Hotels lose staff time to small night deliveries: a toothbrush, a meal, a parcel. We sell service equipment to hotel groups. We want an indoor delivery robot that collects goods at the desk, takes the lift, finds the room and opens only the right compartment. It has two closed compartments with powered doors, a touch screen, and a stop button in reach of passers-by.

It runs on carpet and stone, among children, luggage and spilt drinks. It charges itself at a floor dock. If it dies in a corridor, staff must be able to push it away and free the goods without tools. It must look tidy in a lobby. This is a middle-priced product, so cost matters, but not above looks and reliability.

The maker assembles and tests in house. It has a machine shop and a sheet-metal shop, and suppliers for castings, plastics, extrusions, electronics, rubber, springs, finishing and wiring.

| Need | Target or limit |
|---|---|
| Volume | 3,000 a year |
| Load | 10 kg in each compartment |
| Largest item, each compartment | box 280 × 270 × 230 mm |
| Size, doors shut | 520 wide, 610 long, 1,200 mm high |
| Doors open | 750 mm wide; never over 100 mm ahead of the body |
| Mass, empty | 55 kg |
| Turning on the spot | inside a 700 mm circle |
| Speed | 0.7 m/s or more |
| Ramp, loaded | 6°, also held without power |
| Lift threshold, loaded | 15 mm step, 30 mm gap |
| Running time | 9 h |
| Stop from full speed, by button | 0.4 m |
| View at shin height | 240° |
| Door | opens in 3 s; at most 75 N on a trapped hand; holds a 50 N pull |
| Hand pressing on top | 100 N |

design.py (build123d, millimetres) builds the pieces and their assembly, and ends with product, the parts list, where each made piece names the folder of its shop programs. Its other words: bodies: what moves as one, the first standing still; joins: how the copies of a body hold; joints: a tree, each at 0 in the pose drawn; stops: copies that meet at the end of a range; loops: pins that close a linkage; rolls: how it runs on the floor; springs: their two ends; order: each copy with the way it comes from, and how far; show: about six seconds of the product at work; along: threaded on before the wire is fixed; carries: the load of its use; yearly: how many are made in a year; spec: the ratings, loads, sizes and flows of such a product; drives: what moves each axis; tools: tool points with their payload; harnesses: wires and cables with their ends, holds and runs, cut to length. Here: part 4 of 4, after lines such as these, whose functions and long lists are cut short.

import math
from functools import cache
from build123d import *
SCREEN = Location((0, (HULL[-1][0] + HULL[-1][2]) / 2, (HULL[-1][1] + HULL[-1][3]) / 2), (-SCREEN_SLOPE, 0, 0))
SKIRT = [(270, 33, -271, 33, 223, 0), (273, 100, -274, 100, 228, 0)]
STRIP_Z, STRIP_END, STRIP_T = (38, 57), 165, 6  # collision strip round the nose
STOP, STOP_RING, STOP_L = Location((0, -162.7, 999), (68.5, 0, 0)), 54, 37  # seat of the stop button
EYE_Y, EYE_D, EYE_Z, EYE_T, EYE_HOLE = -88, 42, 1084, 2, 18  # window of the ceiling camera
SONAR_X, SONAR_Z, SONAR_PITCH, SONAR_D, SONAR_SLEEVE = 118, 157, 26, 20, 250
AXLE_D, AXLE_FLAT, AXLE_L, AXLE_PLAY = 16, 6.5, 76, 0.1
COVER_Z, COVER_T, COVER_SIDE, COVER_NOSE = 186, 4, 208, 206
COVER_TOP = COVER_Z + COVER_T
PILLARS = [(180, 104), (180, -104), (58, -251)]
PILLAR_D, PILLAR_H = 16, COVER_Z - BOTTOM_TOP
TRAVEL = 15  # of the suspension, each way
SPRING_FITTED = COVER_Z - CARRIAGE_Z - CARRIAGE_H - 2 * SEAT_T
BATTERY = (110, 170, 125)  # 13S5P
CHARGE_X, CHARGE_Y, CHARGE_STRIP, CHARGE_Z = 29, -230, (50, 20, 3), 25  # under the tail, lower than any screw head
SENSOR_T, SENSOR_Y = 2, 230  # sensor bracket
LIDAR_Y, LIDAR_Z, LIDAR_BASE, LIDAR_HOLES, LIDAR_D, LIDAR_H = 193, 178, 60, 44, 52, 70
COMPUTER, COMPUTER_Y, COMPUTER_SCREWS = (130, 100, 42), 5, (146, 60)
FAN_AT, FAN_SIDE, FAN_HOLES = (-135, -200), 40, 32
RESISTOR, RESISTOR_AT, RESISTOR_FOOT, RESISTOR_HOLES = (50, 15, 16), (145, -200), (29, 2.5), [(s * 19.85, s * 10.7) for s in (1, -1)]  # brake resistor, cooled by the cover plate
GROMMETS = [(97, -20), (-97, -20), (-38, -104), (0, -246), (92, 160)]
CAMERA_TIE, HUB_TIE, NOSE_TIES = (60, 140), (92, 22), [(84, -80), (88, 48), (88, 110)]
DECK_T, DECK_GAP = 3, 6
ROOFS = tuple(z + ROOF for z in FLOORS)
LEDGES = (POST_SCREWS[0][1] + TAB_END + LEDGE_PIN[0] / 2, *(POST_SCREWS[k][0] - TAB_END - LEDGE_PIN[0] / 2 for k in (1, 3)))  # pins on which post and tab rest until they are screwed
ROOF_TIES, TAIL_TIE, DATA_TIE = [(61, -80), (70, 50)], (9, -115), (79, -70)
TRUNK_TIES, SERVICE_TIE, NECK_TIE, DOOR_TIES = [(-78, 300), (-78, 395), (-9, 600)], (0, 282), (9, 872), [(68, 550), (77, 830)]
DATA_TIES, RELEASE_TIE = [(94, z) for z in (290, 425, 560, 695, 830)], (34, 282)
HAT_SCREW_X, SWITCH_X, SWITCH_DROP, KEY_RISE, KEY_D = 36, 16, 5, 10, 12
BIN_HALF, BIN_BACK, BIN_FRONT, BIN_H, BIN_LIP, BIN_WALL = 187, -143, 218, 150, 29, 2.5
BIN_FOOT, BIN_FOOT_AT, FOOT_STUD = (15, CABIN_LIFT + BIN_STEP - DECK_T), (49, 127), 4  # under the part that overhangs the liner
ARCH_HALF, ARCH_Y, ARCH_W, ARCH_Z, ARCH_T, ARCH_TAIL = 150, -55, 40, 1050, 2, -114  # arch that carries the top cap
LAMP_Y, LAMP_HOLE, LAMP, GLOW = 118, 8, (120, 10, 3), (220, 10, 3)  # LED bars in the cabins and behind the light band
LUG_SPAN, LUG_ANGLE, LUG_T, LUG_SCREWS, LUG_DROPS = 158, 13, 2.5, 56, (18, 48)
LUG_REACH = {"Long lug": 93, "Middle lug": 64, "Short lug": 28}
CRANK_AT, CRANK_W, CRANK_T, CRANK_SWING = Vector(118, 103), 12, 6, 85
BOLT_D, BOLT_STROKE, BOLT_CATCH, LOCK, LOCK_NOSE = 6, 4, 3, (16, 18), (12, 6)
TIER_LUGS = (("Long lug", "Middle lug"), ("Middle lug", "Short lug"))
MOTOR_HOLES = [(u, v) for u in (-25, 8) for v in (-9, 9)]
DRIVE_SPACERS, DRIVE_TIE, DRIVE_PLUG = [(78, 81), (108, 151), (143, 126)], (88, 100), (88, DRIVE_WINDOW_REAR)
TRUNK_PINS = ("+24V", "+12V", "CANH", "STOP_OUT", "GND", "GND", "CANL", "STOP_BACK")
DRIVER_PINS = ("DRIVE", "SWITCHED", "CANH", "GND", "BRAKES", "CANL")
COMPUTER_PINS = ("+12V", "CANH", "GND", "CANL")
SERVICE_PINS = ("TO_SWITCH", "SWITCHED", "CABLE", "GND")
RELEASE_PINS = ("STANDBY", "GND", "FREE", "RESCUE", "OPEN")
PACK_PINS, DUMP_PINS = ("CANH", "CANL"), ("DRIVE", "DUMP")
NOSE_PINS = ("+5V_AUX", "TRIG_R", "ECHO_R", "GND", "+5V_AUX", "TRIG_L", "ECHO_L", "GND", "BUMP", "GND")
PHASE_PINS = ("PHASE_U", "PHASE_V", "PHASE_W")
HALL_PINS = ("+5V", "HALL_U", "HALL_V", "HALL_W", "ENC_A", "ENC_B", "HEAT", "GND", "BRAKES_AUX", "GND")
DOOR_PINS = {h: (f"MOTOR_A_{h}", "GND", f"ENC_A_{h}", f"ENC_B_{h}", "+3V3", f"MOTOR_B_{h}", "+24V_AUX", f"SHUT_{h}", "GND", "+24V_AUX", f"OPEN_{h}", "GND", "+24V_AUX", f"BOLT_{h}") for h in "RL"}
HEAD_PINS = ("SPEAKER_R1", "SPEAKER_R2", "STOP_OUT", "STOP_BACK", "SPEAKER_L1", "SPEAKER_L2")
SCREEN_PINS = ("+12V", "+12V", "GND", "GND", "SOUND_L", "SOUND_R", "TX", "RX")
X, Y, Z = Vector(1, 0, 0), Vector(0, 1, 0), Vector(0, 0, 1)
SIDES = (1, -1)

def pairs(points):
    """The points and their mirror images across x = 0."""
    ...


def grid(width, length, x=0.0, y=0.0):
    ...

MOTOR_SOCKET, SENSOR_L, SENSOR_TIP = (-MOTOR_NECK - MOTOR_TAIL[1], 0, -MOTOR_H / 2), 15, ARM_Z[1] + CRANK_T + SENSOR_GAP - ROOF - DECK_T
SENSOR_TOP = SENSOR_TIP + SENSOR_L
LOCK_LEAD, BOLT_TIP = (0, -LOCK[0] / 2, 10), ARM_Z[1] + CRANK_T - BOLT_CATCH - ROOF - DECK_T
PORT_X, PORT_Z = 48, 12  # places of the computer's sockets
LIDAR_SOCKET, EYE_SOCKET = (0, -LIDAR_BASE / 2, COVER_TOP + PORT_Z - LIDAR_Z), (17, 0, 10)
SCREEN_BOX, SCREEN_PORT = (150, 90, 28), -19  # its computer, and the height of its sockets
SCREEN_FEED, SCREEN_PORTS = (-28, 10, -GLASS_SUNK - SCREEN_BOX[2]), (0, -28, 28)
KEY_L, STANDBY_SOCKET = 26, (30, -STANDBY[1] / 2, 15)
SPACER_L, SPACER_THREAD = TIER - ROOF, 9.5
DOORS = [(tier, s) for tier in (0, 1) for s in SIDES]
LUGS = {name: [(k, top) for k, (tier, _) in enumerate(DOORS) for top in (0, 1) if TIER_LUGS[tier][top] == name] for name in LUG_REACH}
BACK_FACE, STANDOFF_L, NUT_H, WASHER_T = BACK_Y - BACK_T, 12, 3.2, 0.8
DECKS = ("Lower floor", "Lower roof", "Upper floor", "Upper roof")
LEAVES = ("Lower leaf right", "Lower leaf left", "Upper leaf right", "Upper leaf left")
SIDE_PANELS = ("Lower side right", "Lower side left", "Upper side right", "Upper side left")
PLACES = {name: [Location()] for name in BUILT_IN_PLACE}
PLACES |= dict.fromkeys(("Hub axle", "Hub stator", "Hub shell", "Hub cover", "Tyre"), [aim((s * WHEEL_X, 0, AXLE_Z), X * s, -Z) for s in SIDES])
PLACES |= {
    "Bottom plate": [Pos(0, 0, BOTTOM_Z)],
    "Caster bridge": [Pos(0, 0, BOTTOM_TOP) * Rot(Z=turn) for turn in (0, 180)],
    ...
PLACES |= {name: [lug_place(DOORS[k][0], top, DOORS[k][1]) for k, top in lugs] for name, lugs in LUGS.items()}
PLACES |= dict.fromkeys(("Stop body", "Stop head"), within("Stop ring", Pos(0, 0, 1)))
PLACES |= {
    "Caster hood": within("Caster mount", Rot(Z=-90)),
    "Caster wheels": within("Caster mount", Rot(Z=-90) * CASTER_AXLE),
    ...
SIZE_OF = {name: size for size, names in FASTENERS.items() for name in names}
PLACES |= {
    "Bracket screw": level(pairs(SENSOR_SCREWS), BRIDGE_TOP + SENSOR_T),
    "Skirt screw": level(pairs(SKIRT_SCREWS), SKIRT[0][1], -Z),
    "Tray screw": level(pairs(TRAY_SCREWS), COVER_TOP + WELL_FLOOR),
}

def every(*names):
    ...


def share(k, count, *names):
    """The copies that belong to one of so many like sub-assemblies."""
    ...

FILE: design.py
def made(material, finish, *names):
    return {name: {"folder": name.lower().replace(" ", "_"), "material": material, "finish": finish} for name in names}


def unit(sold_as, material, finish, grams=None, threads=()):
    return {"bought": sold_as, "material": material, "finish": finish} | ({"grams": grams} if grams else {}) | ({"threads": list(threads)} if threads else {})


def thread(d, pitch, points, start, end, male=False):
    return [{"male": male, "d": d, "pitch": pitch, "from": [x, y, start], "to": [x, y, end]} for x, y in points]


HUB_MOTOR = "brushless hub motor 6.5 inch, 48 V 150 W, 6 N m, with Hall sensors, 4096 count encoder and spring-applied holding brake of 5 N m with a 24 V coil, axle 16 with a sunk flat"
CASTER = "twin-wheel castor 75, plate 60 x 60, 75 kg, ball-race swivel"
GEAR_MOTOR = "worm gear motor 24 V 10 rpm 5 W, 1 N m, 46 x 32 x 21, 370 can, with Hall encoder"
SOLENOID = "tubular solenoid bolt 16 x 18, 24 V 3 W, stroke 4, sprung out"
TOUCH_SCREEN = "11.6 inch touch screen with computer and radios, 12 V 12 W"
STOP_BUTTON = "low latching emergency stop button 22 mm, 30 mm head, 1 NC, 24 V 3 A"
FAN = "axial fan 40 x 40 x 10 with brushless motor, 12 V 1 W"
BACK_THREADS = thread(3, 0.5, pairs([(19, 0)]), 0, 6)
PIECES = {
    **made("ABS", "white plastic", "Rear shell", "Hatch", *SIDE_PANELS, "Head shell", "Top cap", *LEAVES, "Nose cover"),
    **made("ABS", "black plastic", "Middle band", "Slot tray", "Skirt"),
    **made("ABS", "light grey plastic", "Liner"),
    **made("ABS", "grey plastic", "Bin", "Divider"),
    **made("TPE", "white plastic", "Screw cap"),
    **made("foam", "black foam", "Spill dam"),
    **made("ABS V0", "black plastic", "Charge carrier"),
    **made("PC", "black plastic", "Visor"),
    **made("PC", "grey plastic", "Light band"),
    **made("PC", "#e8901c plastic", "Stop ring"),
    **made("acrylic", "black plastic", "Eye window", "Camera window"),
    **made("acetal (POM)", "white plastic", "Spring seat"),
    **made("mild steel S235", "black paint", "Bottom plate", "Caster bridge", "Battery lid"),
    **made("mild steel S235", "zinc steel", "Door shaft", "Crank"),
    **made("structural steel S355", "zinc steel", "Axle clamp", "Door arm", "Guide link", *LUG_REACH),
    **made("sintered steel", "blackened steel", "Crank hub"),
    **made("steel DC01", "zinc steel", "Sensor bracket", "Shell angle", "Hat bracket"),
    **made("aluminium 5052-H32", "aluminium", "Cover plate", "Battery cradle", *DECKS, "Drive plate", "Back frame", "Head arch"),
    **made("aluminium 6061-T6", "aluminium", "Carriage", "Pillar", "Strut", "Frame stud"),
    **made("aluminium 6063-T6", "aluminium", "Post"),
    **made("hardened shaft steel", "steel", "Guide rod"),
    **made("spring steel", "blackened steel", "Spring"),
    **made("brass C260", "nickel", "Charge strip"),
    **made("FR4", "green plastic", "Power board", "Wheel driver", "Door board", "Head board"),
    "Hub axle": unit(HUB_MOTOR, "steel", "steel", 140),
    "Hub stator": unit(HUB_MOTOR, "electrical steel", "copper", 950),
    "Hub encoder": unit(HUB_MOTOR, "FR4", "green plastic", 15),
    "Hub brake": unit(HUB_MOTOR, "steel", "zinc steel", 200),
    "Hub magnets": unit(HUB_MOTOR, "steel", "nickel", 210),
    "Hub shell": unit(HUB_MOTOR, "aluminium", "black paint", 400),
    "Hub cover": unit(HUB_MOTOR, "aluminium", "black paint", 130),
    "Hub inner ring": unit(HUB_MOTOR, "bearing steel", "steel", 12),
    "Hub outer ring": unit(HUB_MOTOR, "bearing steel", "steel", 27),
    "Tyre": unit(HUB_MOTOR, "rubber", "black rubber", 480),
    "Caster mount": unit(CASTER, "steel", "zinc steel", 116),
    "Caster hood": unit(CASTER, "PA6", "dark grey plastic", 67),
    "Caster wheels": unit(CASTER, "PA6", "dark grey plastic", 102),
    "Door motor": unit(GEAR_MOTOR, "zinc", "zinc steel", 150, thread(3, 0.5, MOTOR_HOLES, 0, -5)),
    "Door motor shaft": unit(GEAR_MOTOR, "steel", "steel", 8),
    "End sensor": unit("inductive proximity sensor M5, range 1.5 mm, 24 V 10 mA, NPN, with lock nut", "stainless steel", "steel", 2.5, thread(5, 0.5, [(0, 0)], 0, SENSOR_TIP, True)),
    "Battery": unit("lithium battery pack 48 V 12 Ah with protection board, fuse, thermistor and CAN gauge", "PVC", "blue plastic", 3500),
    "Battery pad": unit("self-adhesive foam pad 90 x 140 x 4.5", "foam", "black foam"),
    "Liner pad": unit("self-adhesive felt strip 20 x 120 x 7", "felt", "grey felt"),
    "Bin foot": unit("rubber buffer 15 x 15 with stud M4 x 4", "rubber", "grey rubber", 5, thread(4, 0.7, [(0, 0)], 0, -FOOT_STUD, True)),
    "Computer": unit("fanless navigation computer 12 V 15 W", "aluminium", "black paint", 600),
    "Lidar": unit("360 degree time-of-flight lidar, 5 V 2.5 W", "PC", "black plastic", 190, thread(3, 0.5, grid(LIDAR_HOLES, LIDAR_HOLES), 0, 6)),
    "Stereo camera": unit("stereo camera module, field 120 degrees, USB 5 V 1.5 W", "aluminium", "black paint", 35, BACK_THREADS),
    "Depth camera": unit("depth camera, USB 5 V 2.5 W", "aluminium", "black paint", 80, BACK_THREADS),
    "Ceiling camera": unit("infrared marker camera, USB 5 V 1 W", "ABS", "black plastic", 25, thread(3, 0.5, pairs([(12, 0)]), 0, 6)),
    "Sonar": unit("ultrasonic range sensor, 5 V 0.1 W", "ABS", "black plastic", 20, BACK_THREADS),
    "Collision strip": unit("self-adhesive safety edge switch 19 x 6 with 8k2 end resistor, 24 V 10 mA", "rubber EPDM", "black rubber"),
    "Screen glass": unit(TOUCH_SCREEN, "glass", "black plastic", 130),
    "Screen module": unit(TOUCH_SCREEN, "glass", "#1b2733 plastic", 750),
    "Speaker": unit("loudspeaker 66 mm, 8 ohm 3 W", "steel", "grey paint", 110),
    "Stop body": unit(STOP_BUTTON, "PA6", "black plastic", 10, thread(22, 1, [(0, 0)], 0, -14, True)),
    "Stop head": unit(STOP_BUTTON, "PA6", "#d8581c plastic", 6),
    "Stop nut": unit("panel nut M22 x 1", "PA6", "black plastic", 2, thread(22, 1, [(0, 0)], 0, 4)),
    "Main switch": unit("snap-in round rocker switch 20 mm, 60 V 3 A", "PA6", "black plastic", 6),
    "Charge socket": unit("GX16 panel socket, 2 pins, 125 V 7 A", "zinc", "nickel", 12, thread(16, 1, [(0, 0)], 0, 11.5, True)),
    "Socket nut": unit("panel nut M16 x 1", "brass", "nickel", 1.4, thread(16, 1, [(0, 0)], 0, 2)),
    "Release switch": unit("key switch 12 mm, on-off-on, 30 V 2 A", "zinc", "nickel", 12, thread(KEY_D, 0.75, [(0, 0)], 0, -12, True)),
    "Release nut": unit("panel nut M12 x 0.75", "brass", "nickel", 1, thread(KEY_D, 0.75, [(0, 0)], 0, 2)),
    "Standby battery": unit("NiMH battery pack 24 V 0.7 Ah in a flanged case, with resettable fuse", "ABS", "black plastic", 290),
    "Band seal": unit("self-adhesive closed-cell foam tape 5 x 1", "foam", "black foam"),
    "Deck spacer": unit("blind self-clinching standoff M4 x 25", "steel", "zinc steel", threads=thread(4, 0.7, [(0, 0)], SPACER_L, SPACER_L - SPACER_THREAD)),
    "Brake resistor": unit("aluminium-housed resistor 33 ohm with flying leads, size 50", "aluminium", "aluminium", 30),
    "Fan frame": unit(FAN, "PBT", "black plastic", 9),
    "Fan rotor": unit(FAN, "PBT", "black plastic", 6),
    "Cabin lamp": unit("self-adhesive LED bar 120 mm, 24 V 1 W", "PC", "white plastic", 6),
    "Band lamp": unit("self-adhesive LED bar 220 mm, 12 V 2 W", "PC", "white plastic", 11),
    "Grommet": unit("push-in rubber grommet for a 25 mm hole, 25 x 20, 4 mm panel", "rubber", "black rubber"),
    "Hole plug": unit("hole plug 10 mm, flat head 13, panel 0.8 to 3.2", "PA6", "black plastic", 0.5),
    "Lead bush": unit("flanged plain bush 6 x 8 x 4, flange 12, plastic", "PA6", "dark grey plastic"),
    "Strip sleeve": unit("brass spacer 4.3 x 7 x 15", "brass", "nickel"),
    "Hatch magnet": unit("neodymium rod magnet 5 x 8, N42, 9 N", "steel", "nickel"),
    "Hatch keeper": unit("steel keeper disc 8 x 0.8 for a magnet", "steel", "zinc steel"),
    "Guide sleeve": unit("linear ball bush KH 1228, 12 x 19 x 28, sealed, 620 N", "bearing steel", "steel", 18),
    "Rod washer": unit("large or penny washer ISO7093 M6, 18 x 1.6, zinc steel", "steel", "zinc steel"),
    "Rebound buffer": unit("rubber buffer ring 12 x 26 x 6", "rubber NBR", "black rubber"),
    "Bump buffer": unit("rubber buffer ring 12 x 18 x 6", "rubber NBR", "black rubber"),
    **dict.fromkeys(("Floor bush", "Roof bush"), unit("flanged plain bush 8 x 10 x 5.5, flange 15, plastic", "PA6", "dark grey plastic")),
    **dict.fromkeys(("Pivot bush", "Link bush"), unit("flanged plain bush 5 x 7 x 5, flange 11, plastic", "PA6", "dark grey plastic")),
    "Tolerance ring": unit("tolerance ring 12 x 13.5 x 6, slips at 2 N m", "stainless steel", "steel", 0.5),
    "Door lock": unit(SOLENOID, "steel", "zinc steel", 20, thread(LOCK_NOSE[0], 1, [(0, 0)], 0, -LOCK_NOSE[1], True)),
    "Lock bolt": unit(SOLENOID, "steel", "steel", 5),
    "Link pin": unit("low-head self-clinching pin 5 x 8", "stainless steel", "steel"),
    "Ledge pin": unit("roll pin 4 x 18", "spring steel", "blackened steel"),
    "Pivot screw": unit("low-head shoulder screw 5 x 6, M4 x 4, with locking patch", "stainless steel", "steel", threads=thread(4, 0.7, [(0, 0)], 0, -4, True)),
    **{name: {"bought": size} for name, size in SIZE_OF.items()},
}

# ---------------------------------------------------------------- bodies, joints and joins
HANDS = ("right", "left")
CORNERS = [f"{end} {hand}" for hand in HANDS for end in ("front", "rear")]
DOOR_NAMES = [f"{tier} {hand}" for tier in ("lower", "upper") for hand in HANDS]


def spot(place):
    return [round(v, 3) for v in place.position]


def heading(place, way=Z):
    return [round(v, 4) for v in (place * Pos(way)).position - place.position]


def joint(name, kind, on, moves, place, axis, **more):
    return {"name": name, "type": kind, "on": on, "moves": moves, "at": spot(place), "axis": list(axis), **more}


def lug_of(door, top):
    name = TIER_LUGS[DOORS[door][0]][top]
    return f"{name}-{LUGS[name].index((door, top)) + 1}"


def joined(how, name, *hosts):
    """Joins the copies of a piece to the hosts, in equal shares."""
    return [[copy, host, how] for k, host in enumerate(hosts) for copy in share(k, len(hosts), name)]


BODIES = {"body": ["Bottom plate-1"], "stop button": ["Stop head-1"], "fan rotor": ["Fan rotor-1"], "hatch": every("Hatch", "Hatch keeper")}
JOINTS = [
    joint("stop", "slide", "body", "stop button", STOP, heading(STOP, -Z), range=[0, 4], holds_by=["Stop body-1", "Stop head-1"]),
    joint("hatch", "slide", "body", "hatch", PLACES["Hatch magnet"][0], -Y, range=[0, 60], loose=True),
    joint("fan", "hinge", "body", "fan rotor", PLACES["Fan rotor"][0], Z),
]
STOPS = [{"joint": "stop", "at": 4, "between": ["Stop head-1", "Stop body-1"]}]
DRIVES = [{"joint": "fan", "by": ["Fan frame-1", "Fan rotor-1"], "rated": 0.001, "peak": 0.002, "speed": 36000}]
LOOPS, SPRINGS = [], []
for k, hand in enumerate(HANDS):
    carriage, wheel, slide = f"{hand} carriage", f"{hand} wheel", f"{hand} suspension"
    seats = share(k, 4, "Spring seat")
    BODIES[carriage] = share(k, 2, "Carriage", "Guide sleeve", "Axle clamp", "Clamp screw", "Hub axle", "Hub stator", "Hub encoder", "Hub brake", "Hub inner ring") + seats
    BODIES[wheel] = share(k, 2, "Hub shell", "Hub cover", "Hub magnets", "Hub outer ring", "Tyre")
    JOINTS += [joint(slide, "slide", "body", carriage, PLACES["Carriage"][k], Z, range=[-TRAVEL, TRAVEL]), joint(wheel, "hinge", carriage, wheel, PLACES["Tyre"][k], -X)]
    STOPS += [{"joint": slide, "at": -TRAVEL, "between": [f"Carriage-{k + 1}", f"Rebound buffer-{2 * k + 1}"]}, {"joint": slide, "at": TRAVEL, "between": [seats[0], f"Bump buffer-{2 * k + 1}"]}]
    DRIVES += [{"joint": wheel, "by": share(k, 2, "Hub stator", "Hub magnets"), "rated": 6, "peak": 14, "speed": 556, "brake": True}]
    SPRINGS += [{"copy": f"Spring-{i + 1}", "from": [carriage, spot(PLACES["Spring"][i])], "to": ["body", spot(PLACES["Spring"][i] * Pos(0, 0, SPRING_FITTED))]} for i in (2 * k, 2 * k + 1)]
for k, corner in enumerate(CORNERS):
    fork, wheels = f"{corner} castor", f"{corner} castor wheel"
    BODIES |= {fork: [f"Caster hood-{k + 1}"], wheels: [f"Caster wheels-{k + 1}"]}
    JOINTS += [joint(f"{corner} swivel", "hinge", "body", fork, PLACES["Caster mount"][k], Z), joint(wheels, "hinge", fork, wheels, PLACES["Caster wheels"][k], -X)]
for k, (door, (_, s)) in enumerate(zip(DOOR_NAMES, DOORS)):
    crank, link, arm, door_leaf, bolt = (f"{door} {part}" for part in ("crank", "link", "arm", "leaf", "bolt"))
    pins, pivots, lock = share(k, 4, "Pivot screw"), PLACES["Pivot bush"][4 * k : 4 * k + 4], share(k, 4, "Door lock", "Lock bolt")
    BODIES[crank] = [*share(k, 4, "Crank", "Crank hub", "Tolerance ring", "Crank screw", "Door motor shaft"), pins[3]]
    BODIES[link] = [*share(k, 4, "Guide link", "Link bush"), pins[2]]
    BODIES[arm] = share(k, 4, "Door shaft", "Door arm") + pins[:2]
    BODIES[door_leaf] = [f"{LEAVES[k]}-1", lug_of(k, 0), lug_of(k, 1), *share(k, 4, "Leaf screw", "Pivot bush")]
    BODIES[bolt] = lock[1:]
    JOINTS += [
        joint(bolt, "slide", "body", bolt, PLACES["Door lock"][k], Z, range=[0, BOLT_STROKE]),
        joint(f"{door} door", "hinge", "body", crank, PLACES["Crank"][k], Z * -s, range=[0, CRANK_SWING], after={bolt: BOLT_STROKE}),
        joint(link, "hinge", "body", link, PLACES["Guide link"][k], Z * -s),
        joint(arm, "hinge", "body", arm, PLACES["Door shaft"][k], Z * -s),
        joint(door_leaf, "hinge", arm, door_leaf, pivots[1], Z * s),
    ]
    LOOPS += [{"between": [door_leaf, body], "at": spot(pivot), "axis": [0, 0, 1]} for body, pivot in zip((link, crank), pivots[2:])]
    DRIVES += [{"joint": f"{door} door", "by": share(k, 4, "Door motor", "Door motor shaft"), "rated": 1, "peak": 1.5, "speed": 48, "brake": True}]
    DRIVES += [{"joint": bolt, "by": lock, "rated": 1, "peak": 3, "speed": 100}]
    STOPS += [{"joint": f"{door} door", "at": end, "between": [f"Crank-{k + 1}", stop]} for end, stop in zip((0, CRANK_SWING), share(k, 4, "Crank stop"))]
    STOPS += [{"joint": bolt, "at": end, "between": lock[::-1]} for end in (0, BOLT_STROKE)]

JOINS = [
    *joined("press", "Guide sleeve", *every("Carriage")),
    *joined("press", "Rebound buffer", *every("Guide rod")),
    *joined("press", "Bump buffer", *every("Guide rod")),
    *joined("press", "Bridge nut", *every("Caster bridge")),
    *joined("press", "Bracket nut", "Caster bridge-1"),
    *joined("press", "Head nut", "Hat bracket-2"),
    *joined("press", "Crank stop", *every("Drive plate"), *every("Upper roof") * 2),
    *joined("press", "Base standoff", "Cover plate-1"),
    *joined("press", "Post nut", *every(*DECKS)),
    *joined("press", "Deck nut", *every(*DECKS)),
    *joined("press", "Back nut", "Back frame-1"),
    *joined("press", "Back standoff", "Back frame-1"),
    *joined("press", "Roof standoff", "Upper roof-1"),
    *joined("press", "Arch nut", "Upper roof-1"),
    *joined("press", "Floor bush", *every(*DECKS[0::2])),
    *joined("press", "Roof bush", *every(*DECKS[1::2])),
    *joined("press", "Pivot bush", *(lug_of(k, top) for k in range(4) for top in (0, 1, 0, 1))),
    *joined("press", "Link bush", *every("Guide link")),
    *joined("press", "Link pin", *every(*DECKS[0::2])),
    *joined("press", "Tolerance ring", *every("Crank hub")),
    *joined("press", "Tolerance ring", *every("Crank")),
    *joined("press", "Deck spacer", "Upper floor-1"),
    *joined("press", "Ledge pin", *every("Post") * len(LEDGES)),
    *joined("press", "Screw cap", "Rear shell-1"),
    *joined("press", "Lead bush", *every(*DECKS[1::2])),
    *joined("weld", "Door arm", *every("Door shaft")),
    *joined("snap", "Grommet", "Cover plate-1"),
    *joined("snap", "Hole plug", "Slot tray-1"),
    *joined("snap", "Main switch", "Hat bracket-1"),
    *joined("glue", "Hatch magnet", "Rear shell-1"),
    *joined("glue", "Hatch keeper", "Hatch-1"),
    *joined("glue", "Camera window", "Nose cover-1"),
    *joined("glue", "Eye window", "Top cap-1"),
    *joined("glue", "Screen glass", "Top cap-1"),
    *joined("glue", "Light band", "Head shell-1"),
    *joined("glue", "Collision strip", "Skirt-1"),
    *joined("glue", "Liner pad", *every(*DECKS[0::2])),
    *joined("glue", "Spill dam", *every(*DECKS[0::2])),
    *joined("glue", "Band seal", "Middle band-1"),
    *joined("glue", "Battery pad", "Battery-1"),
    *joined("glue", "Cabin lamp", *every(*DECKS[1::2])),
    *joined("glue", "Band lamp", "Head arch-1"),
    *joined("rests", "Bin", *every("Liner")),
    *joined("rests", "Divider", *every("Bin")),
]


# ---------------------------------------------------------------- order of assembly
def put(names, way=None, travel=60):
    """One step; a piece's name stands for all its copies."""
    names = [names] if isinstance(names, str) else names
    step = {"put": [copy for name in names for copy in (every(name) if name in PLACES else [name])]}
    if isinstance(way, list):
        return step | {"path": [list(move) for move in way]}
    return step | ({"from": list(way), "travel": travel} if way is not None else {})


def driven(*names, travel=25):
    """Steps for screws, nuts and bushes, which go in along their own axes."""
    ways = {}
    for copy in put(names)["put"]:
        name, _, number = copy.rpartition("-")
        ways.setdefault(tuple(heading(PLACES[name][int(number) - 1])), []).append(copy)
    return [put(batch, way, travel) for way, batch in ways.items()]


def aside(name, steps, way, travel=60):
    """A sub-assembly that is built on the bench and then brought in."""
    return [{"group": name, "steps": steps}, put(f"@{name}", way, travel)]


def fitted_bridge(k):
    return aside(f"bridge {k + 1}", [put(f"Caster bridge-{k + 1}"), *driven(*share(k, 2, "Bridge nut"), *(() if k else ("Bracket nut",)), travel=10)], Z)


def fitted_carriage(k):
    return aside(f"{HANDS[k]} carriage", [put(f"Carriage-{k + 1}"), *driven(*share(k, 2, "Guide sleeve"))], Z, 200)


def hub_motor(k):
    return put(share(k, 2, "Hub axle", "Hub stator", "Hub encoder", "Hub brake", "Hub inner ring", "Hub outer ring", "Hub magnets", "Hub shell", "Hub cover", "Tyre"), -Z, 150)


def low_shell(k, name, way):
    angles = [f"Shell angle-{i}" for i in k]
    windows = [put("Camera window", Y)] if name == "Nose cover" else []
    return [*aside(name.lower(), [put(name), *windows, put(angles, -way), *driven(*(f"Shell screw-{i}" for i in k))], way, 200), *(put(f"Angle screw-{i}", Z, 150) for i in k)]


def door_drive(k):
    """All that works one leaf, put on its plate or deck."""
    hub, ring, crank = share(k, 4, "Crank hub", "Tolerance ring", "Crank")
    return [
        put(share(k, 4, "Crank stop"), Z),
        put(share(k, 4, "Door lock", "Lock bolt"), [Z * 11, Y * -30, Z * 60]),
        put(share(k, 4, "Door motor", "Door motor shaft"), Z),
        *driven(*share(k, 4, "Motor screw", "End sensor")),
        *aside(f"{DOOR_NAMES[k]} crank", [put(hub), put(ring, -Z), put(crank, -Z)], -Z),
        *driven(*share(k, 4, "Crank screw")),
    ]


def fitted_drive(k):
    """It comes from inside the cabin, and steps round the door arm."""
    return [*aside(f"{DOOR_NAMES[k]} drive", [put(f"Drive plate-{k + 1}"), *door_drive(k)], [Z * -4, X * (-8 * SIDES[k]), Z * -60]), *driven(*share(k, 2, "Drive screw"))]


def fitted_deck(k):
    tier, is_roof = divmod(k, 2)
    mine = lambda *names: share(tier, 2, *names)
    steps = [put(DECKS[k]), *driven(*share(k, 4, "Post nut", "Deck nut"), *mine("Roof bush" if is_roof else "Floor bush"), travel=10)]
    if k == 2:
        steps += [put("Deck spacer", Z)]
    if k == 3:
        steps += [put("Roof standoff", -Z), *driven("Arch nut")]
    if is_roof:
        steps += [*driven(*mine("Lead bush")), put(mine("Cabin lamp"), -Z)]
    else:
        steps += [put(mine("Link pin"), -Z), put(mine("Liner pad", "Spill dam"), Z)]
    if k == 3:
        steps += [*door_drive(2), *door_drive(3), put("Head board", Z), *driven("Head board screw"), put("Depth camera", Y), *driven("Depth screw", travel=45)]
    return aside(DECKS[k].lower(), steps, Z, 400)


def door_shafts(tier):
    steps = []
    for k in (2 * tier, 2 * tier + 1):
        low, high = share(k, 4, "Door arm")
        steps += aside(f"{DOOR_NAMES[k]} shaft", [put(share(k, 4, "Door shaft")), put(low, -Z), put(high, Z)], Z, 600)
        steps += aside(f"{DOOR_NAMES[k]} link", [put(share(k, 4, "Guide link")), *driven(*share(k, 4, "Link bush"))], Z)
    return steps


def opened(*doors):
    """These leaves stand open during a step."""
    return {"aside": {copy: [DOORS[k][1] * 240, 40, 0] for k in doors for copy in BODIES[f"{DOOR_NAMES[k]} leaf"]}}


def hung_leaf(k):
    """Its pins are driven with the arms swung out. With the two inner ones drawn, the leaf folds aside and lets the liner pass."""
    steps = [put(LEAVES[k]), put([lug_of(k, 0), lug_of(k, 1)], -Y.rotate(Axis.Z, -DOORS[k][1] * LUG_ANGLE), 150), *driven(*share(k, 4, "Leaf screw", "Pivot bush"))]
    pins = share(k, 4, "Pivot screw")
    past_neighbour = [put(pins[top::2], [Z * (40 * s), X * 190, Y * 300]) | opened(0) for top, s in enumerate(SIDES)]
    return [*aside(f"{DOOR_NAMES[k]} leaf", steps, Y, 200), *(past_neighbour if k == 1 else driven(*pins))]


def cabin(tier):
    return aside(f"cabin {tier + 1}", [put(f"Bin-{tier + 1}"), put(f"Divider-{tier + 1}", Z), put(f"Liner-{tier + 1}", -Y, 300)], -Y, 550)


def loaded_bin(tier):
    """It goes in as it does in use, between the open leaves."""
    group, step = aside(f"bin {tier + 1}", [put(f"Bin-{tier + 1}"), put(f"Divider-{tier + 1}", Z)], [Z * 6, Y * 450])
    return [group, step | opened(2 * tier, 2 * tier + 1)]


def fitted_posts():
    return [step for k, post in enumerate(every("Post")) for step in aside(f"post {k + 1}", [put(post), *driven(*every("Ledge pin")[k:8:4])], Z, 100)]


def post_screws(k):
    return driven(*share(k, 4, "Post screw"))


ORDER = [
    put("Bottom plate"),
    put("Charge carrier", -Z),
    *driven("Carrier screw"),
    put("Charge strip", -Z),
    put("Strip sleeve", Z),
    *driven("Strip screw"),
    *(step for k in (0, 1) for name in ("Strip washer", "Strip nut") for step in driven(*share(k, 2, name))),
    *fitted_bridge(0),
    *fitted_bridge(1),
    *driven("Bridge screw"),
    *(put(share(k, 4, "Caster mount", "Caster hood", "Caster wheels"), -Z, 100) for k in range(4)),
    *(put([copy for k, copy in enumerate(every("Caster screw")) if SIDES[k // 2 % 2] == s], [Z * -9, X * (15 * s), Z * -100]) for s in SIDES),
    put(["Pillar", "Strut", "Guide rod"], Z),
    *driven(*share(0, 2, "Rod washer")),
    *driven("Bottom screw"),
    put("Rebound buffer", Z, 160),
    *fitted_carriage(0),
    *fitted_carriage(1),
    put(share(0, 2, "Spring seat"), Z, 120),
    put("Bump buffer", Z, 120),
    put("Spring", Z, 120),
    put(share(1, 2, "Spring seat"), Z),
    *aside("nose sensors", [put("Sensor bracket"), put("Lidar", Z), put(["Stereo camera", "Sonar"], Y), *driven("Lidar screw", "Sensor screw")], Z, 150),
    *driven("Bracket screw"),
    *aside("cover", [put("Cover plate"), put("Base standoff", -Z), put("Grommet", Z), put("Frame stud", Z), *driven("Stud screw")], Z, 200),
    *driven(*share(1, 2, "Rod washer")),
    *driven("Cover screw"),
    *aside("battery", [put("Battery"), put("Battery pad", Z), put("Battery cradle", -Z, 150)], -Z, 200),
    *driven("Cradle screw", travel=170),
    hub_motor(0),
    hub_motor(1),
    put("Axle clamp", -Z),
    *driven("Clamp screw", travel=70),
    put(["Fan frame", "Fan rotor"], Z),
    put(["Computer", "Brake resistor", "Power board", "Wheel driver"], Z),
    *driven("Computer screw", "Base board screw", "Fan screw", "Resistor screw"),
    put("Battery lid", -Z),
    *driven("Lid screw"),
    *aside("tray", [put("Slot tray"), *driven("Hole plug-5")], Z, 80),
    *driven("Tray screw", travel=45),
    *fitted_deck(0),
    *driven("Floor screw"),
    *fitted_posts(),
    *post_screws(0),
    *door_shafts(0),
    *fitted_deck(1),
    *post_screws(1),
    *fitted_deck(2),
    *driven("Spacer screw"),
    *post_screws(2),
    *fitted_drive(0),
    *fitted_drive(1),
    *driven(*share(2, 3, "Ledge pin")),
    *door_shafts(1),
    *fitted_deck(3),
    *post_screws(3),
    *aside("band", [put("Middle band"), put("Band seal", Z)], [-Z, Y * 200]),
    *driven("Band screw"),
    *aside("arch", [put("Head arch"), put("Ceiling camera", Z), *driven("Ceiling screw"), put("Band lamp", -Y)], Z),
    *driven("Arch screw"),
    put("Visor", Y),
    *driven("Visor screw", travel=45),
    *aside("top", [put("Top cap"), put("Eye window", Z), put(["Screen glass", "Screen module"], tuple(heading(SCREEN)))], Z, 200),
    *driven("Cap screw", travel=60),
    *driven(*share(1, 2, "Bin foot")),
    *hung_leaf(2),
    *hung_leaf(3),
    *cabin(1),
    put(SIDE_PANELS[2], X, 100),
    put(SIDE_PANELS[3], -X, 100),
    *driven("Ear screw"),
    *low_shell((1, 3), SIDE_PANELS[0], X),
    *low_shell((2, 4), SIDE_PANELS[1], -X),
    *driven("Panel screw"),
    *low_shell((5, 6), "Nose cover", Y),
    *(put(pair, [Z * 12, Y * 200]) for pair in (every("Hole plug")[:2], every("Hole plug")[2:4])),
    *aside(
        "back",
        [
            put("Back frame"),
            *driven("Back nut"),
            put("Back standoff", Y),
            put("Door board", -Y),
            *driven("Door board screw"),
            *aside("service panel", [put("Hat bracket-1"), put("Main switch", -Y), put("Charge socket", Y), put("Release switch", -Y), put("Release nut", Y, 30), put("Socket nut", -Y, 20)], -Y),
            *aside("head bracket", [put("Hat bracket-2"), *driven("Head nut")], -Y),
            put("Standby battery", -Y),
            *driven("Hat screw", "Standby screw"),
        ],
        -Y,
        200,
    ),
    *driven("Back screw"),
    put("Liner-1", Y, 450),
    *driven("Liner screw", *share(0, 2, "Bin foot")),
    *hung_leaf(0),
    *hung_leaf(1),
    *loaded_bin(0),
    *aside(
        "head",
        [
            put("Head shell"),
            put("Light band", Z),
            put("Speaker", Y),
            *driven("Speaker screw"),
            put("Stop ring", tuple(heading(STOP))),
            put(["Stop body", "Stop head"], tuple(heading(STOP))),
            put("Stop nut", tuple(heading(STOP, -Z))),
        ],
        -Y,
        350,
    ),
    *driven("Head screw"),
    *aside("rear", [put("Rear shell"), put("Hatch magnet", Y)], -Y, 150),
    *driven("Rear screw", travel=100),
    *driven("Screw cap"),
    *aside("hatch", [put("Hatch"), put("Hatch keeper", Y)], -Y),
    *aside("skirt", [put("Skirt"), put("Collision strip", Y, 150)], -Z, 120),
    *driven("Skirt screw"),
]


# ---------------------------------------------------------------- wiring
# BATTERY  48 V from the pack, 10 A fuse, by the battery lead to the power board; its CAN pair reports charge, current and temperature.
# DOCK     54.6 V from the strips (dock leads), and CABLE from the socket (service harness): each has a 5 A fuse and a diode.
# SWITCHED 48 V, 3 A fuse, behind the main switch (service harness): the 12 V converter, the wheel drivers' controllers, and 10 mA for the standby battery.
# +12V     3.7 A: computer, fan, and by the trunks the screen, band lamp and stop loop.
# DRIVE    48 V behind a relay and a transistor in series: 2 A to each wheel driver, 5 A at the peak. When the stop button opens
#          its loop (head harness, trunks), the wheels brake at 1.2 m/s2, and a timer cuts DRIVE after 0.8 s.
#          Above 57.6 V a chopper puts the brake resistor across it (resistor lead).
# +24V     1.4 A from DRIVE, and off as soon as the stop loop opens: by the trunks to the door boards.
# BRAKES   24 V, 0.4 A from DRIVE, by the drive feeds. The same timer cuts it, whatever the controllers do: both brakes fall in,
#          and a gate on each wheel driver shuts its bridge off.
# STANDBY  24 V, 2 A fuse, from the standby battery to the key switch (release harness); it needs neither pack nor main switch.
#          FREE feeds BRAKES and holds DRIVE off, so that the robot can be pushed. OPEN feeds the door boards, which lift the
#          bolts and open their leaves when they wake on a silent bus.
# _AUX     Branches with a 0.5 A fuse each, for the thin wires of fan, sonars, end sensors, locks, brakes and lamps.
# Each hub lead takes a wheel motor's phases, Hall sensors, encoder, thermistor and 24 V brake coil to its wheel driver.
# Each door harness takes a gear motor, its encoder, two end sensors and a lock to its tier's door board; the lower ones part at a plug by the drive plate.
# The nose harness takes sonars and collision strip to the power board. Lidar and stereo cameras plug into the
# computer, depth and ceiling camera into the screen; Ethernet joins the two, and CAN joins all boards.
GAUGES = {"DRIVE": "AWG18 silicone red", "SWITCHED": "AWG22 orange", "BRAKES": "AWG22 brown", "+24V": "AWG20 orange", "+12V": "AWG20 yellow", "GND": "AWG18 black", "CANH": "AWG24 white", "CANL": "AWG24 blue"}
COLOURS = ("red", "white", "yellow", "green", "blue", "brown", "grey", "black", "orange", "violet")


def xyz(point):
    return [round(v, 3) for v in point]


def on_board(copy, number, **more):
    return {"board": copy, "ref": f"J{number}", **more}


def on_unit(copy, by, at, out, row=X, **more):
    """An end on a bought unit, in that unit's own coordinates."""
    name, _, number = copy.rpartition("-")
    place = PLACES[name][int(number) - 1]
    return {"on": copy, "by": by, "at": spot(place * Pos(at)), "out": heading(place, out), "row": heading(place, row), **more}


def tie(copy, at, way=Y, **more):
    return {"tie": copy, "at": xyz(at), "along": xyz(way), **more}


def back_tie(x, z, lift=4.2):
    return tie("Back frame-1", (x, BACK_FACE - lift, z), Z, after="@back")


def tape(copy, at, way):
    return {"by": "tape", "on": copy, "at": xyz(at), "along": xyz(way)}


def fork(at, way):
    return {"at": xyz(at), "along": xyz(way)}


def run(*way, cover=None):
    """Ends and holds in turn, with the free lengths between them and the points that the fitter leads it by."""
    via = [xyz(step) if isinstance(step, tuple) else step for step in way]
    return {"via": via, "cover": cover} if cover else via


def fine_wires(nets, start, end, first=1, size="AWG26", amps=0.05):
    """One wire for each net, from a pin of one end onward to the pins of the other."""
    colour = lambda k, net: "black" if net == "GND" else "red" if net[0] == "+" else COLOURS[1 + k % 6]
    return [[net, f"{start}.{first + k}", f"{end}.{k + 1}", f"{size} {colour(k, net)}", amps] for k, net in enumerate(nets)]


def pin_to_pin(nets, amps):
    return [[net, f"a.{k}", f"b.{k}", GAUGES.get(net, "AWG24 violet"), amps.get(net, 0.05)] for k, net in enumerate(nets, 1)]


def harness(name, after, ends, runs, wires, holds=None):
    return {"name": name, "after": after, "ends": ends, "holds": holds or {}, "runs": runs, "wires": wires}


def ready_made(name, after, a, b, way, holds=None, kind="USB cable", d=3.5, amps=0.5):
    return {"name": name, "after": after, "ends": {"a": a, "b": b}, "holds": holds or {}, "runs": [way], "cables": [{"kind": kind, "d": d, "from": "a", "to": "b", "amps": amps}]}


def computer_port(by, x, side):
    return on_unit("Computer-1", by, (x, side * COMPUTER[1] / 2, PORT_Z), Y * side)


def screen_port(by, k):
    return on_unit("Screen module-1", by, (SCREEN_BOX[0] / 2, SCREEN_PORTS[k], SCREEN_PORT), X, Y)


POWER, HEAD, BASE_DONE, CAP_DONE = "Power board-1", "Head board-1", "Base board screw-1", "Cap screw-1"
ROOF_TOP, BUMPER_PLUG = ROOFS[1] + DECK_T, (-20, SKIRT[0][0] - 4.7, 75)  # the strip's in-line plug lies against the skirt


def side_harnesses(k):
    s, hand, driver = SIDES[k], HANDS[k].title(), f"Wheel driver-{k + 1}"
    x, y = GROMMETS[k]
    return [
        harness(f"{hand} drive feed", BASE_DONE, {"a": on_board(POWER, 4 + k), "b": on_board(driver, 1)}, [run("a", 100, (s * 108, -157, 238), "b", cover="twisted")], pin_to_pin(DRIVER_PINS, {"DRIVE": 5, "GND": 5, "BRAKES": 0.2})),
        harness(
            f"{hand} hub lead",
            BASE_DONE,
            {"hub": on_unit(f"Hub axle-{k + 1}", "lead", (0, 0, -AXLE_L), -Z), "phases": on_board(driver, 2), "halls": on_board(driver, 3)},
            [run("hub", 205, (s * 76, 30, 88), (s * 80, 78, 135), "t", 100, (x, y + 12, 178), (x, y, 195), "y", cover="braid"), run("y", (40, 60)[k], "phases"), run("y", (60, 45)[k], "halls")],
            [[net, f"phases.{n}", f"hub.{n}", f"AWG20 silicone {colour}", 4] for n, (net, colour) in enumerate(zip(PHASE_PINS, COLOURS[2:]), 1)]
            + [[net, f"halls.{n}", f"hub.{n + 3}", f"AWG28 silicone {colour}", 0.2 if n > 8 else 0.03] for n, (net, colour) in enumerate(zip(HALL_PINS, COLOURS), 1)],
            {"t": tie("Cover plate-1", (s * HUB_TIE[0], HUB_TIE[1], COVER_Z - 3.5)), "y": fork((s * 112, -34, 230), (s * 0.7, -0.6, 0.4))},
        ),
        ready_made(f"{hand} camera cable", BASE_DONE, on_unit(f"Stereo camera-{k + 1}", "USB-C", (0, 0, 0), -Z), computer_port("USB-A", s * PORT_X, 1), run("a", 75, "t", 66, "b"), {"t": tie("Cover plate-1", (s * CAMERA_TIE[0], CAMERA_TIE[1], COVER_TOP + 2))}),
    ]


def door_harnesses(k):
    (tier, s), nets, name = DOORS[k], DOOR_PINS["RL"[k % 2]], DOOR_NAMES[k].capitalize()
    roof, z = DECKS[2 * tier + 1], ROOFS[tier] + DECK_T
    board = {"board": on_board(f"Door board-{tier + 1}", 3 + k % 2, after="@back", keyed="labelled L and R")}
    units = {end: on_unit(f"End sensor-{2 * k + n}", "lead", (0, 0, SENSOR_TOP), Z, pitch=1) for n, end in enumerate(("shut", "open"), 1)}
    units |= {"motor": on_unit(f"Door motor-{k + 1}", "JST PH 6", MOTOR_SOCKET, -X, Y), "lock": on_unit(f"Door lock-{k + 1}", "lead", LOCK_LEAD, -Y, pitch=1.2)}
    tied = lambda copy, at: tie(copy, (s * at[0], at[1], z + 2.6))
    holds = {"rear": tied(f"{roof}-1", ROOF_TIES[0]), "back": back_tie(s * DOOR_TIES[tier][0], DOOR_TIES[tier][1], 2.6)}

    def wires(start):
        return fine_wires(nets[:6], start, "motor", amps=0.25) + fine_wires(nets[6:9], start, "shut", 7, "AWG28") + fine_wires(nets[9:12], start, "open", 10, "AWG28") + fine_wires(nets[12:], start, "lock", 13, "AWG28", 0.13)

    if tier:
        runs = [run("board", 135, (s * 60, -202, 750), "back", 180, (s * 70, -168, 900), (s * 66, -135, 930), "rear", cover="tape"), run("rear", 135, "motor"), run("rear", 135, "front")]
        runs += [run("front", 95, "shut"), run("front", 140, (s * 92, 120, z + 12), (s * 120, 138, z + 17), "open"), run("front", 92, "lock")]
        return [harness(f"{name} door", "@upper roof", board | units, runs, wires("board"), holds | {"front": tied(f"{roof}-1", ROOF_TIES[1])})]
    plug = {"on": f"{roof}-1", "by": "Micro-Fit 2x7", "at": xyz((s * DRIVE_PLUG[0], DRIVE_PLUG[1], z + 5)), "row": [1, 0, 0]}
    lead = [run("board", 110, (s * 56, -202, 495), "back", 130, (s * 64, -160, 590), "rear", 62, "plug", cover="tape")]
    runs = [run("plug", 60, "motor"), run("plug", 122, "t"), run("t", 42, "shut"), run("t", 80, (s * 100, 128, z + 12), (s * 120, 138, z + 17), "open"), run("t", 45, "lock")]
    return [
        harness(f"{name} door", "@lower roof", board | {"plug": plug | {"out": [0, -1, 0]}}, lead, fine_wires(nets, "board", "plug", amps=0.25), holds),
        harness(f"{name} drive", f"Crank screw-{k + 1}", units | {"plug": plug | {"out": [0, 1, 0], "mates": f"{name} door.plug", "after": f"@{DOOR_NAMES[k]} drive"}}, runs, wires("plug"), {"t": tied(f"Drive plate-{k + 1}", DRIVE_TIE)}),
    ]


def lamp_lead(tier, way, holds):
    ends = {"lamp": on_unit(f"Cabin lamp-{tier + 1}", "lead", (0, 0, 0), -Z, pitch=1.2), "board": on_board(f"Door board-{tier + 1}", 5, after="@back", fitted_in_place=True)}
    roof = DECKS[2 * tier + 1]
    tapes = {name: tape(f"{roof}-1", (TAIL_TIE[0], y, ROOFS[tier] + DECK_T + 1.1), Y) for name, y in (("front", 70), ("middle", -68))}
    return harness(f"{roof} lamp", f"@{roof.lower()}", ends, [run("lamp", 60, "front", 140, "middle", *way, "board")], fine_wires(("+24V_AUX", "LAMP"), "board", "lamp"), holds | tapes)


def trunk(name, a, b, way, holds, doors):
    return harness(f"{name} trunk", "@back", {"a": a, "b": b}, [run("a", *way, "b", cover="twisted")], pin_to_pin(TRUNK_PINS, {"+24V": 0.7 * doors, "+12V": 1.6, "GND": 1.3}), holds)


HARNESSES = [
    harness(
        "Battery lead",
        BASE_DONE,
        {"pack": on_unit("Battery-1", "lead", (GROMMETS[2][0], -BATTERY[1] / 2, 92), -Y, pitch=3.6), "board": on_board(POWER, 1), "gauge": on_board(POWER, 11)},
        [run("pack", 70, (*GROMMETS[2], 175), "y"), run("y", 70, "board"), run("y", 80, "gauge")],
        [["GND", "pack.1", "board.1", "AWG14 silicone black", 8], ["BATTERY", "pack.2", "board.2", "AWG14 silicone red", 8], *fine_wires(PACK_PINS, "pack", "gauge", 3)],
        {"y": fork((*GROMMETS[2], 208), Z)},
    ),

    harness(
        "Dock leads",
        "Strip nut-3",
        {pole: on_unit(f"Strip washer-{k + 3}", "ring M4", (0, 0, 0), X * -SIDES[k], Z) for k, pole in enumerate(("plus", "minus"))} | {"board": on_board(POWER, 2, after=BASE_DONE)},
        [run("plus", 43, "y"), run("minus", 43, "y"), run("y", 77, "t", 150, (*GROMMETS[3], 180), (*GROMMETS[3], 215), "board", cover="sleeve")],
        [["GND", "board.1", "minus.1", "AWG18 black", 2], ["DOCK", "board.2", "plus.1", "AWG18 red", 2]],
        {"y": fork((0, CHARGE_Y - 6, 79), Z), "t": tie("Pillar-5", (PILLARS[2][0] - PILLAR_D / 2 - 3, PILLARS[2][1], 130), Z, after="Bottom screw-1")},
    ),
    *side_harnesses(0),
    *side_harnesses(1),
    harness("Computer feed", BASE_DONE, {"a": on_board(POWER, 6), "b": computer_port("Micro-Fit 2x2", 0, -1)}, [run("a", 100, "b", cover="twisted")], pin_to_pin(COMPUTER_PINS, {"+12V": 1.7, "GND": 1.7})),
    harness("Lidar lead", BASE_DONE, {"a": computer_port("JST PH 4", 0, 1), "b": on_unit("Lidar-1", "JST PH 4", LIDAR_SOCKET, -Y)}, [run("a", 110, "b", cover="twisted")], fine_wires(("+5V", "SCAN", "SPIN", "GND"), "a", "b", amps=0.5)),
    harness("Fan lead", BASE_DONE, {"a": on_board(POWER, 9), "b": on_unit("Fan frame-1", "lead", (FAN_SIDE / 2, -5, 5), X, Y, pitch=1.2)}, [run("a", 60, "b")], fine_wires(("+12V_AUX", "FAN"), "a", "b", amps=0.1)),
    harness("Resistor lead", BASE_DONE, {"a": on_board(POWER, 10), "b": on_unit("Brake resistor-1", "lead", (-RESISTOR[0] / 2, 0, RESISTOR[2] / 2), -X, Y, pitch=3)}, [run("a", 85, "b")], fine_wires(DUMP_PINS, "a", "b", size="AWG20 silicone", amps=1.8)),
    harness(
        "Nose",
        BASE_DONE,
        {"board": on_board(POWER, 7), "strip": {"on": "Skirt-1", "by": "JST SM 2", "at": xyz(BUMPER_PLUG), "out": [-1, 0, 0], "row": [0, 0, 1]}} | {hand: on_unit(f"Sonar-{k + 1}", "JST PH 4", (0, 0, 0), -Z) for k, hand in enumerate(HANDS)},
        [run("board", 85, "rear", 132, "middle", 64, "front", 90, (GROMMETS[4][0], GROMMETS[4][1] - 15, 200), (*GROMMETS[4], 180), "y", cover="tape"), run("y", 75, "right"), run("y", 100, "bracket", cover="tape"), run("bracket", 150, "left", cover="twisted"), run("bracket", 185, (-10, 220, 140), (-16, 238, 128), (-58, 252, 100), "strip", cover="twisted")],
        fine_wires(NOSE_PINS[:4], "board", "right") + fine_wires(NOSE_PINS[4:8], "board", "left", 5) + fine_wires(NOSE_PINS[8:], "board", "strip", 9),
        {name: tie("Cover plate-1", (*at, COVER_TOP + 2.4)) for name, at in zip(("rear", "middle", "front"), NOSE_TIES)} | {"y": fork((88, 170, 160), (-0.3, 0.7, -0.6)), "bracket": tape("Sensor bracket-1", (15, SENSOR_Y - SENSOR_T - 1.8, SONAR_Z), X)},
    ),
    harness(
        "Collision strip lead",
        "Collision strip-1",
        {"strip": on_unit("Collision strip-1", "lead", (0, SKIRT[0][0] + 0.7, sum(STRIP_Z) / 2), -Y, pitch=1.2), "plug": {"on": "Skirt-1", "by": "JST SM 2", "mates": "Nose.strip", "at": xyz(BUMPER_PLUG), "out": [1, 0, 0], "row": [0, 0, 1], "fitted_in_place": True}},
        [run("strip", 70, "plug")],
        fine_wires(NOSE_PINS[8:], "plug", "strip"),
    ),
    harness(
        "Service",
        "Socket nut-1",
        {"board": on_board(POWER, 3, after="@back"), "switch": on_unit("Main switch-1", "spade 4.8", (0, 0, -19), -Z, Y, pitch=7), "socket": on_unit("Charge socket-1", "solder", (0, 0, -12), -Z, pitch=7.6)},
        [run("board", 100, "t", cover="tape"), run("t", 95, "switch"), run("t", 105, "socket")],
        [[net, f"board.{k + 1}", f"{end}.{k % 2 + 1}", f"AWG20 {colour}", 2] for k, (net, end, colour) in enumerate(zip(SERVICE_PINS, ("switch", "switch", "socket", "socket"), ("brown", "orange", "red", "black")))],
        {"t": back_tie(*SERVICE_TIE, 2.8)},
    ),
    harness(
        "Release",
        "Socket nut-1",
        {"board": on_board(POWER, 12, after="@back"), "pack": on_unit("Standby battery-1", "JST XH 2", STANDBY_SOCKET, -Y, after="@back"), "key": on_unit("Release switch-1", "solder", (0, 0, -KEY_L), -Z, pitch=3.5)},
        [run("board", 100, "t", cover="tape"), run("t", 105, "pack"), run("t", 115, "key")],
        fine_wires(RELEASE_PINS[:2], "board", "pack", size="AWG22", amps=1.6) + fine_wires(RELEASE_PINS[2:], "board", "key", 3, "AWG22", 1.6),
        {"t": back_tie(*RELEASE_TIE, 2.6)},
    ),
    trunk("Lower", on_board(POWER, 8), on_board("Door board-1", 1), (110, "low", 100, "high", 115, (-55, -215, 440)), {"low": back_tie(*TRUNK_TIES[0]), "high": back_tie(*TRUNK_TIES[1])}, 2),
    trunk("Middle", on_board("Door board-1", 2), on_board("Door board-2", 1), (135, (-24, -212, 525), "t", 130, (-24, -212, 670)), {"t": back_tie(*TRUNK_TIES[2])}, 1),
    trunk("Upper", on_board("Door board-2", 2), on_board(HEAD, 1), (148, (-24, -212, 780), "neck", 122, (-9, -166, 934), "tail", 105, (-22, -65, 975)), {"neck": back_tie(-NECK_TIE[0], NECK_TIE[1], 5), "tail": tie("Upper roof-1", (-TAIL_TIE[0], TAIL_TIE[1], ROOF_TOP + 3.5))}, 0),
    *(each for k in range(4) for each in door_harnesses(k)),
    lamp_lead(0, (72, "rear", 150, (35, -178, 582), (37, -198, 520)), {"rear": tape("Lower roof-1", (35, -130, ROOFS[0] + DECK_T + 1.1), Y)}),
    lamp_lead(1, (50, "tail", 122, (9, -166, 934), "neck", 140, (32, -198, 775)), {"tail": tie("Upper roof-1", (*TAIL_TIE, ROOF_TOP + 1.1)), "neck": back_tie(*NECK_TIE, 1.1)}),
    ready_made(
        "Ethernet",
        BASE_DONE,
        computer_port("RJ45", PORT_X, -1),
        screen_port("RJ45", 0) | {"after": "@back"},
        run("a", 92, (70, -102, 200), "base", 135, (95, -178, 225), "t0", 138, "t1", 138, "t2", 138, "t3", 138, "t4", 185, (86, -168, 890), (80, -135, 926), "roof", 200, (110, 0, 965), (135, 30, 1000), "b"),
        {f"t{k}": back_tie(*at, 2.2) for k, at in enumerate(DATA_TIES)} | {"base": tape("Cover plate-1", (95, -135, COVER_TOP + 2.1), Y), "roof": tie("Upper roof-1", (*DATA_TIE, ROOF_TOP + 2.2), after="@back")},
        "Cat6 slim patch cable",
        3.8,
        0.05,
    ),
    harness(
        "Screen feed",
        CAP_DONE,
        {"a": on_board(HEAD, 3), "b": on_unit("Screen module-1", "JST XH 8", SCREEN_FEED, -Z)},
        [run("a", 110, "b")],
        fine_wires(SCREEN_PINS, "a", "b", size="AWG22", amps=0.7),
    ),
    ready_made("Depth camera cable", CAP_DONE, on_unit("Depth camera-1", "USB-C", (0, 0, 0), -Z), screen_port("USB-A", 2), run("a", 70, "t", 160, (95, 95, 970), (128, 82, 995), "b"), {"t": tape("Upper roof-1", (40, 100, ROOF_TOP + 2), X)}),
    ready_made("Ceiling camera cable", "@arch", on_unit("Ceiling camera-1", "USB-C", EYE_SOCKET, X, Y), screen_port("USB-A", 1) | {"after": CAP_DONE}, run("a", 72, "t", 180, (136, -88, 1035), (138, -55, 1015), (135, -10, 1022), "b"), {"t": tape("Head arch-1", (106, EYE_Y, ARCH_Z + 2), X)}),
    harness(
        "Band lamp lead",
        "@arch",
        {"a": on_board(HEAD, 4), "b": on_unit("Band lamp-1", "lead", (-GLOW[0] / 2, 0, GLOW[2] / 2), -X, Y, pitch=1.2)},
        [run("b", 65, (-124, -108, 1036), "t", 140, "a")],
        fine_wires(("+12V_AUX", "LAMP"), "a", "b", amps=0.2),
        {"t": tape("Head arch-1", (-90, EYE_Y, ARCH_Z - ARCH_T - 1.1), X)},
    ),
    harness(
        "Head",
        "@back",
        {"board": on_board(HEAD, 2), "stop": on_unit("Stop body-1", "spade 2.8", (0, 0, 6 - STOP_L), -Z, pitch=8)} | {hand: on_unit(f"Speaker-{k + 1}", "spade 2.8", (0, 27, -17), -Z, pitch=8) for k, hand in enumerate(HANDS)},
        [run("board", 40, "y", cover="tape"), *(run("y", length, end, cover="twisted") for end, length in (("right", 150), ("stop", 120), ("left", 185)))],
        [wire for k, end in enumerate(("right", "stop", "left")) for wire in fine_wires(HEAD_PINS[2 * k : 2 * k + 2], "board", end, 2 * k + 1, "AWG24", 0.4)],
        {"y": fork((20, -52, 990), Z)},
    ),
]

product = {
    "name": "Hotel room-service robot",
    "yearly": 3000,
    "pieces": PIECES,
    "bodies": BODIES,
    "joins": JOINS,
    "joints": JOINTS,
    "stops": STOPS,
    "loops": LOOPS,
    "springs": SPRINGS,
    "drives": DRIVES,
    "rolls": {"along": [0, 1, 0], "wheels": [[f"{hand} wheel", f"Tyre-{k + 1}"] for k, hand in enumerate(HANDS)] + [[f"{corner} castor wheel", f"Caster wheels-{k + 1}"] for k, corner in enumerate(CORNERS)]},  # it also steers, by its wheels' speeds
    "tools": [{"on": copy, "at": spot(place * Pos(0, 20, BIN_H / 2)), "payload_kg": 10} for copy, place in zip(every("Bin"), PLACES["Bin"])],
    "carries": [{"on": [copy], "newtons": 100} for copy in every("Bin")],
    "harnesses": HARNESSES,
    "order": ORDER,
    "show": [
        {"move": {"roll": 300, "fan": 720} | {f"{hand} suspension": TRAVEL - 3 for hand in HANDS}, "seconds": 0.8},
        {"move": {"roll": 700, "fan": 1440} | {f"{hand} suspension": 0 for hand in HANDS}, "seconds": 1},
        {"move": {f"{door} bolt": BOLT_STROKE for door in DOOR_NAMES}, "seconds": 0.2},
        {"move": {f"{door} door": CRANK_SWING for door in DOOR_NAMES[2:]}, "seconds": 1.8},
        {"light": True, "seconds": 0.4},
        {"move": {f"{door} door": CRANK_SWING * (k < 2) for k, door in enumerate(DOOR_NAMES)}, "seconds": 1.8},
        {"move": {f"{door} door": 0 for door in DOOR_NAMES[:2]}, "seconds": 1.8},
        {"move": {f"{door} bolt": 0 for door in DOOR_NAMES}, "seconds": 0.2},
        {"move": {"roll": 560} | {f"{corner} swivel": 180 for corner in CORNERS}, "seconds": 0.7},
        {"move": {"roll": 100}, "seconds": 1},
    ],
    "spec": {"size": [468, 552, 1087], "grams": 48000, "volts": 48, "watts": 55, "run_hours": 9},  # watts: the mean over a shift
}
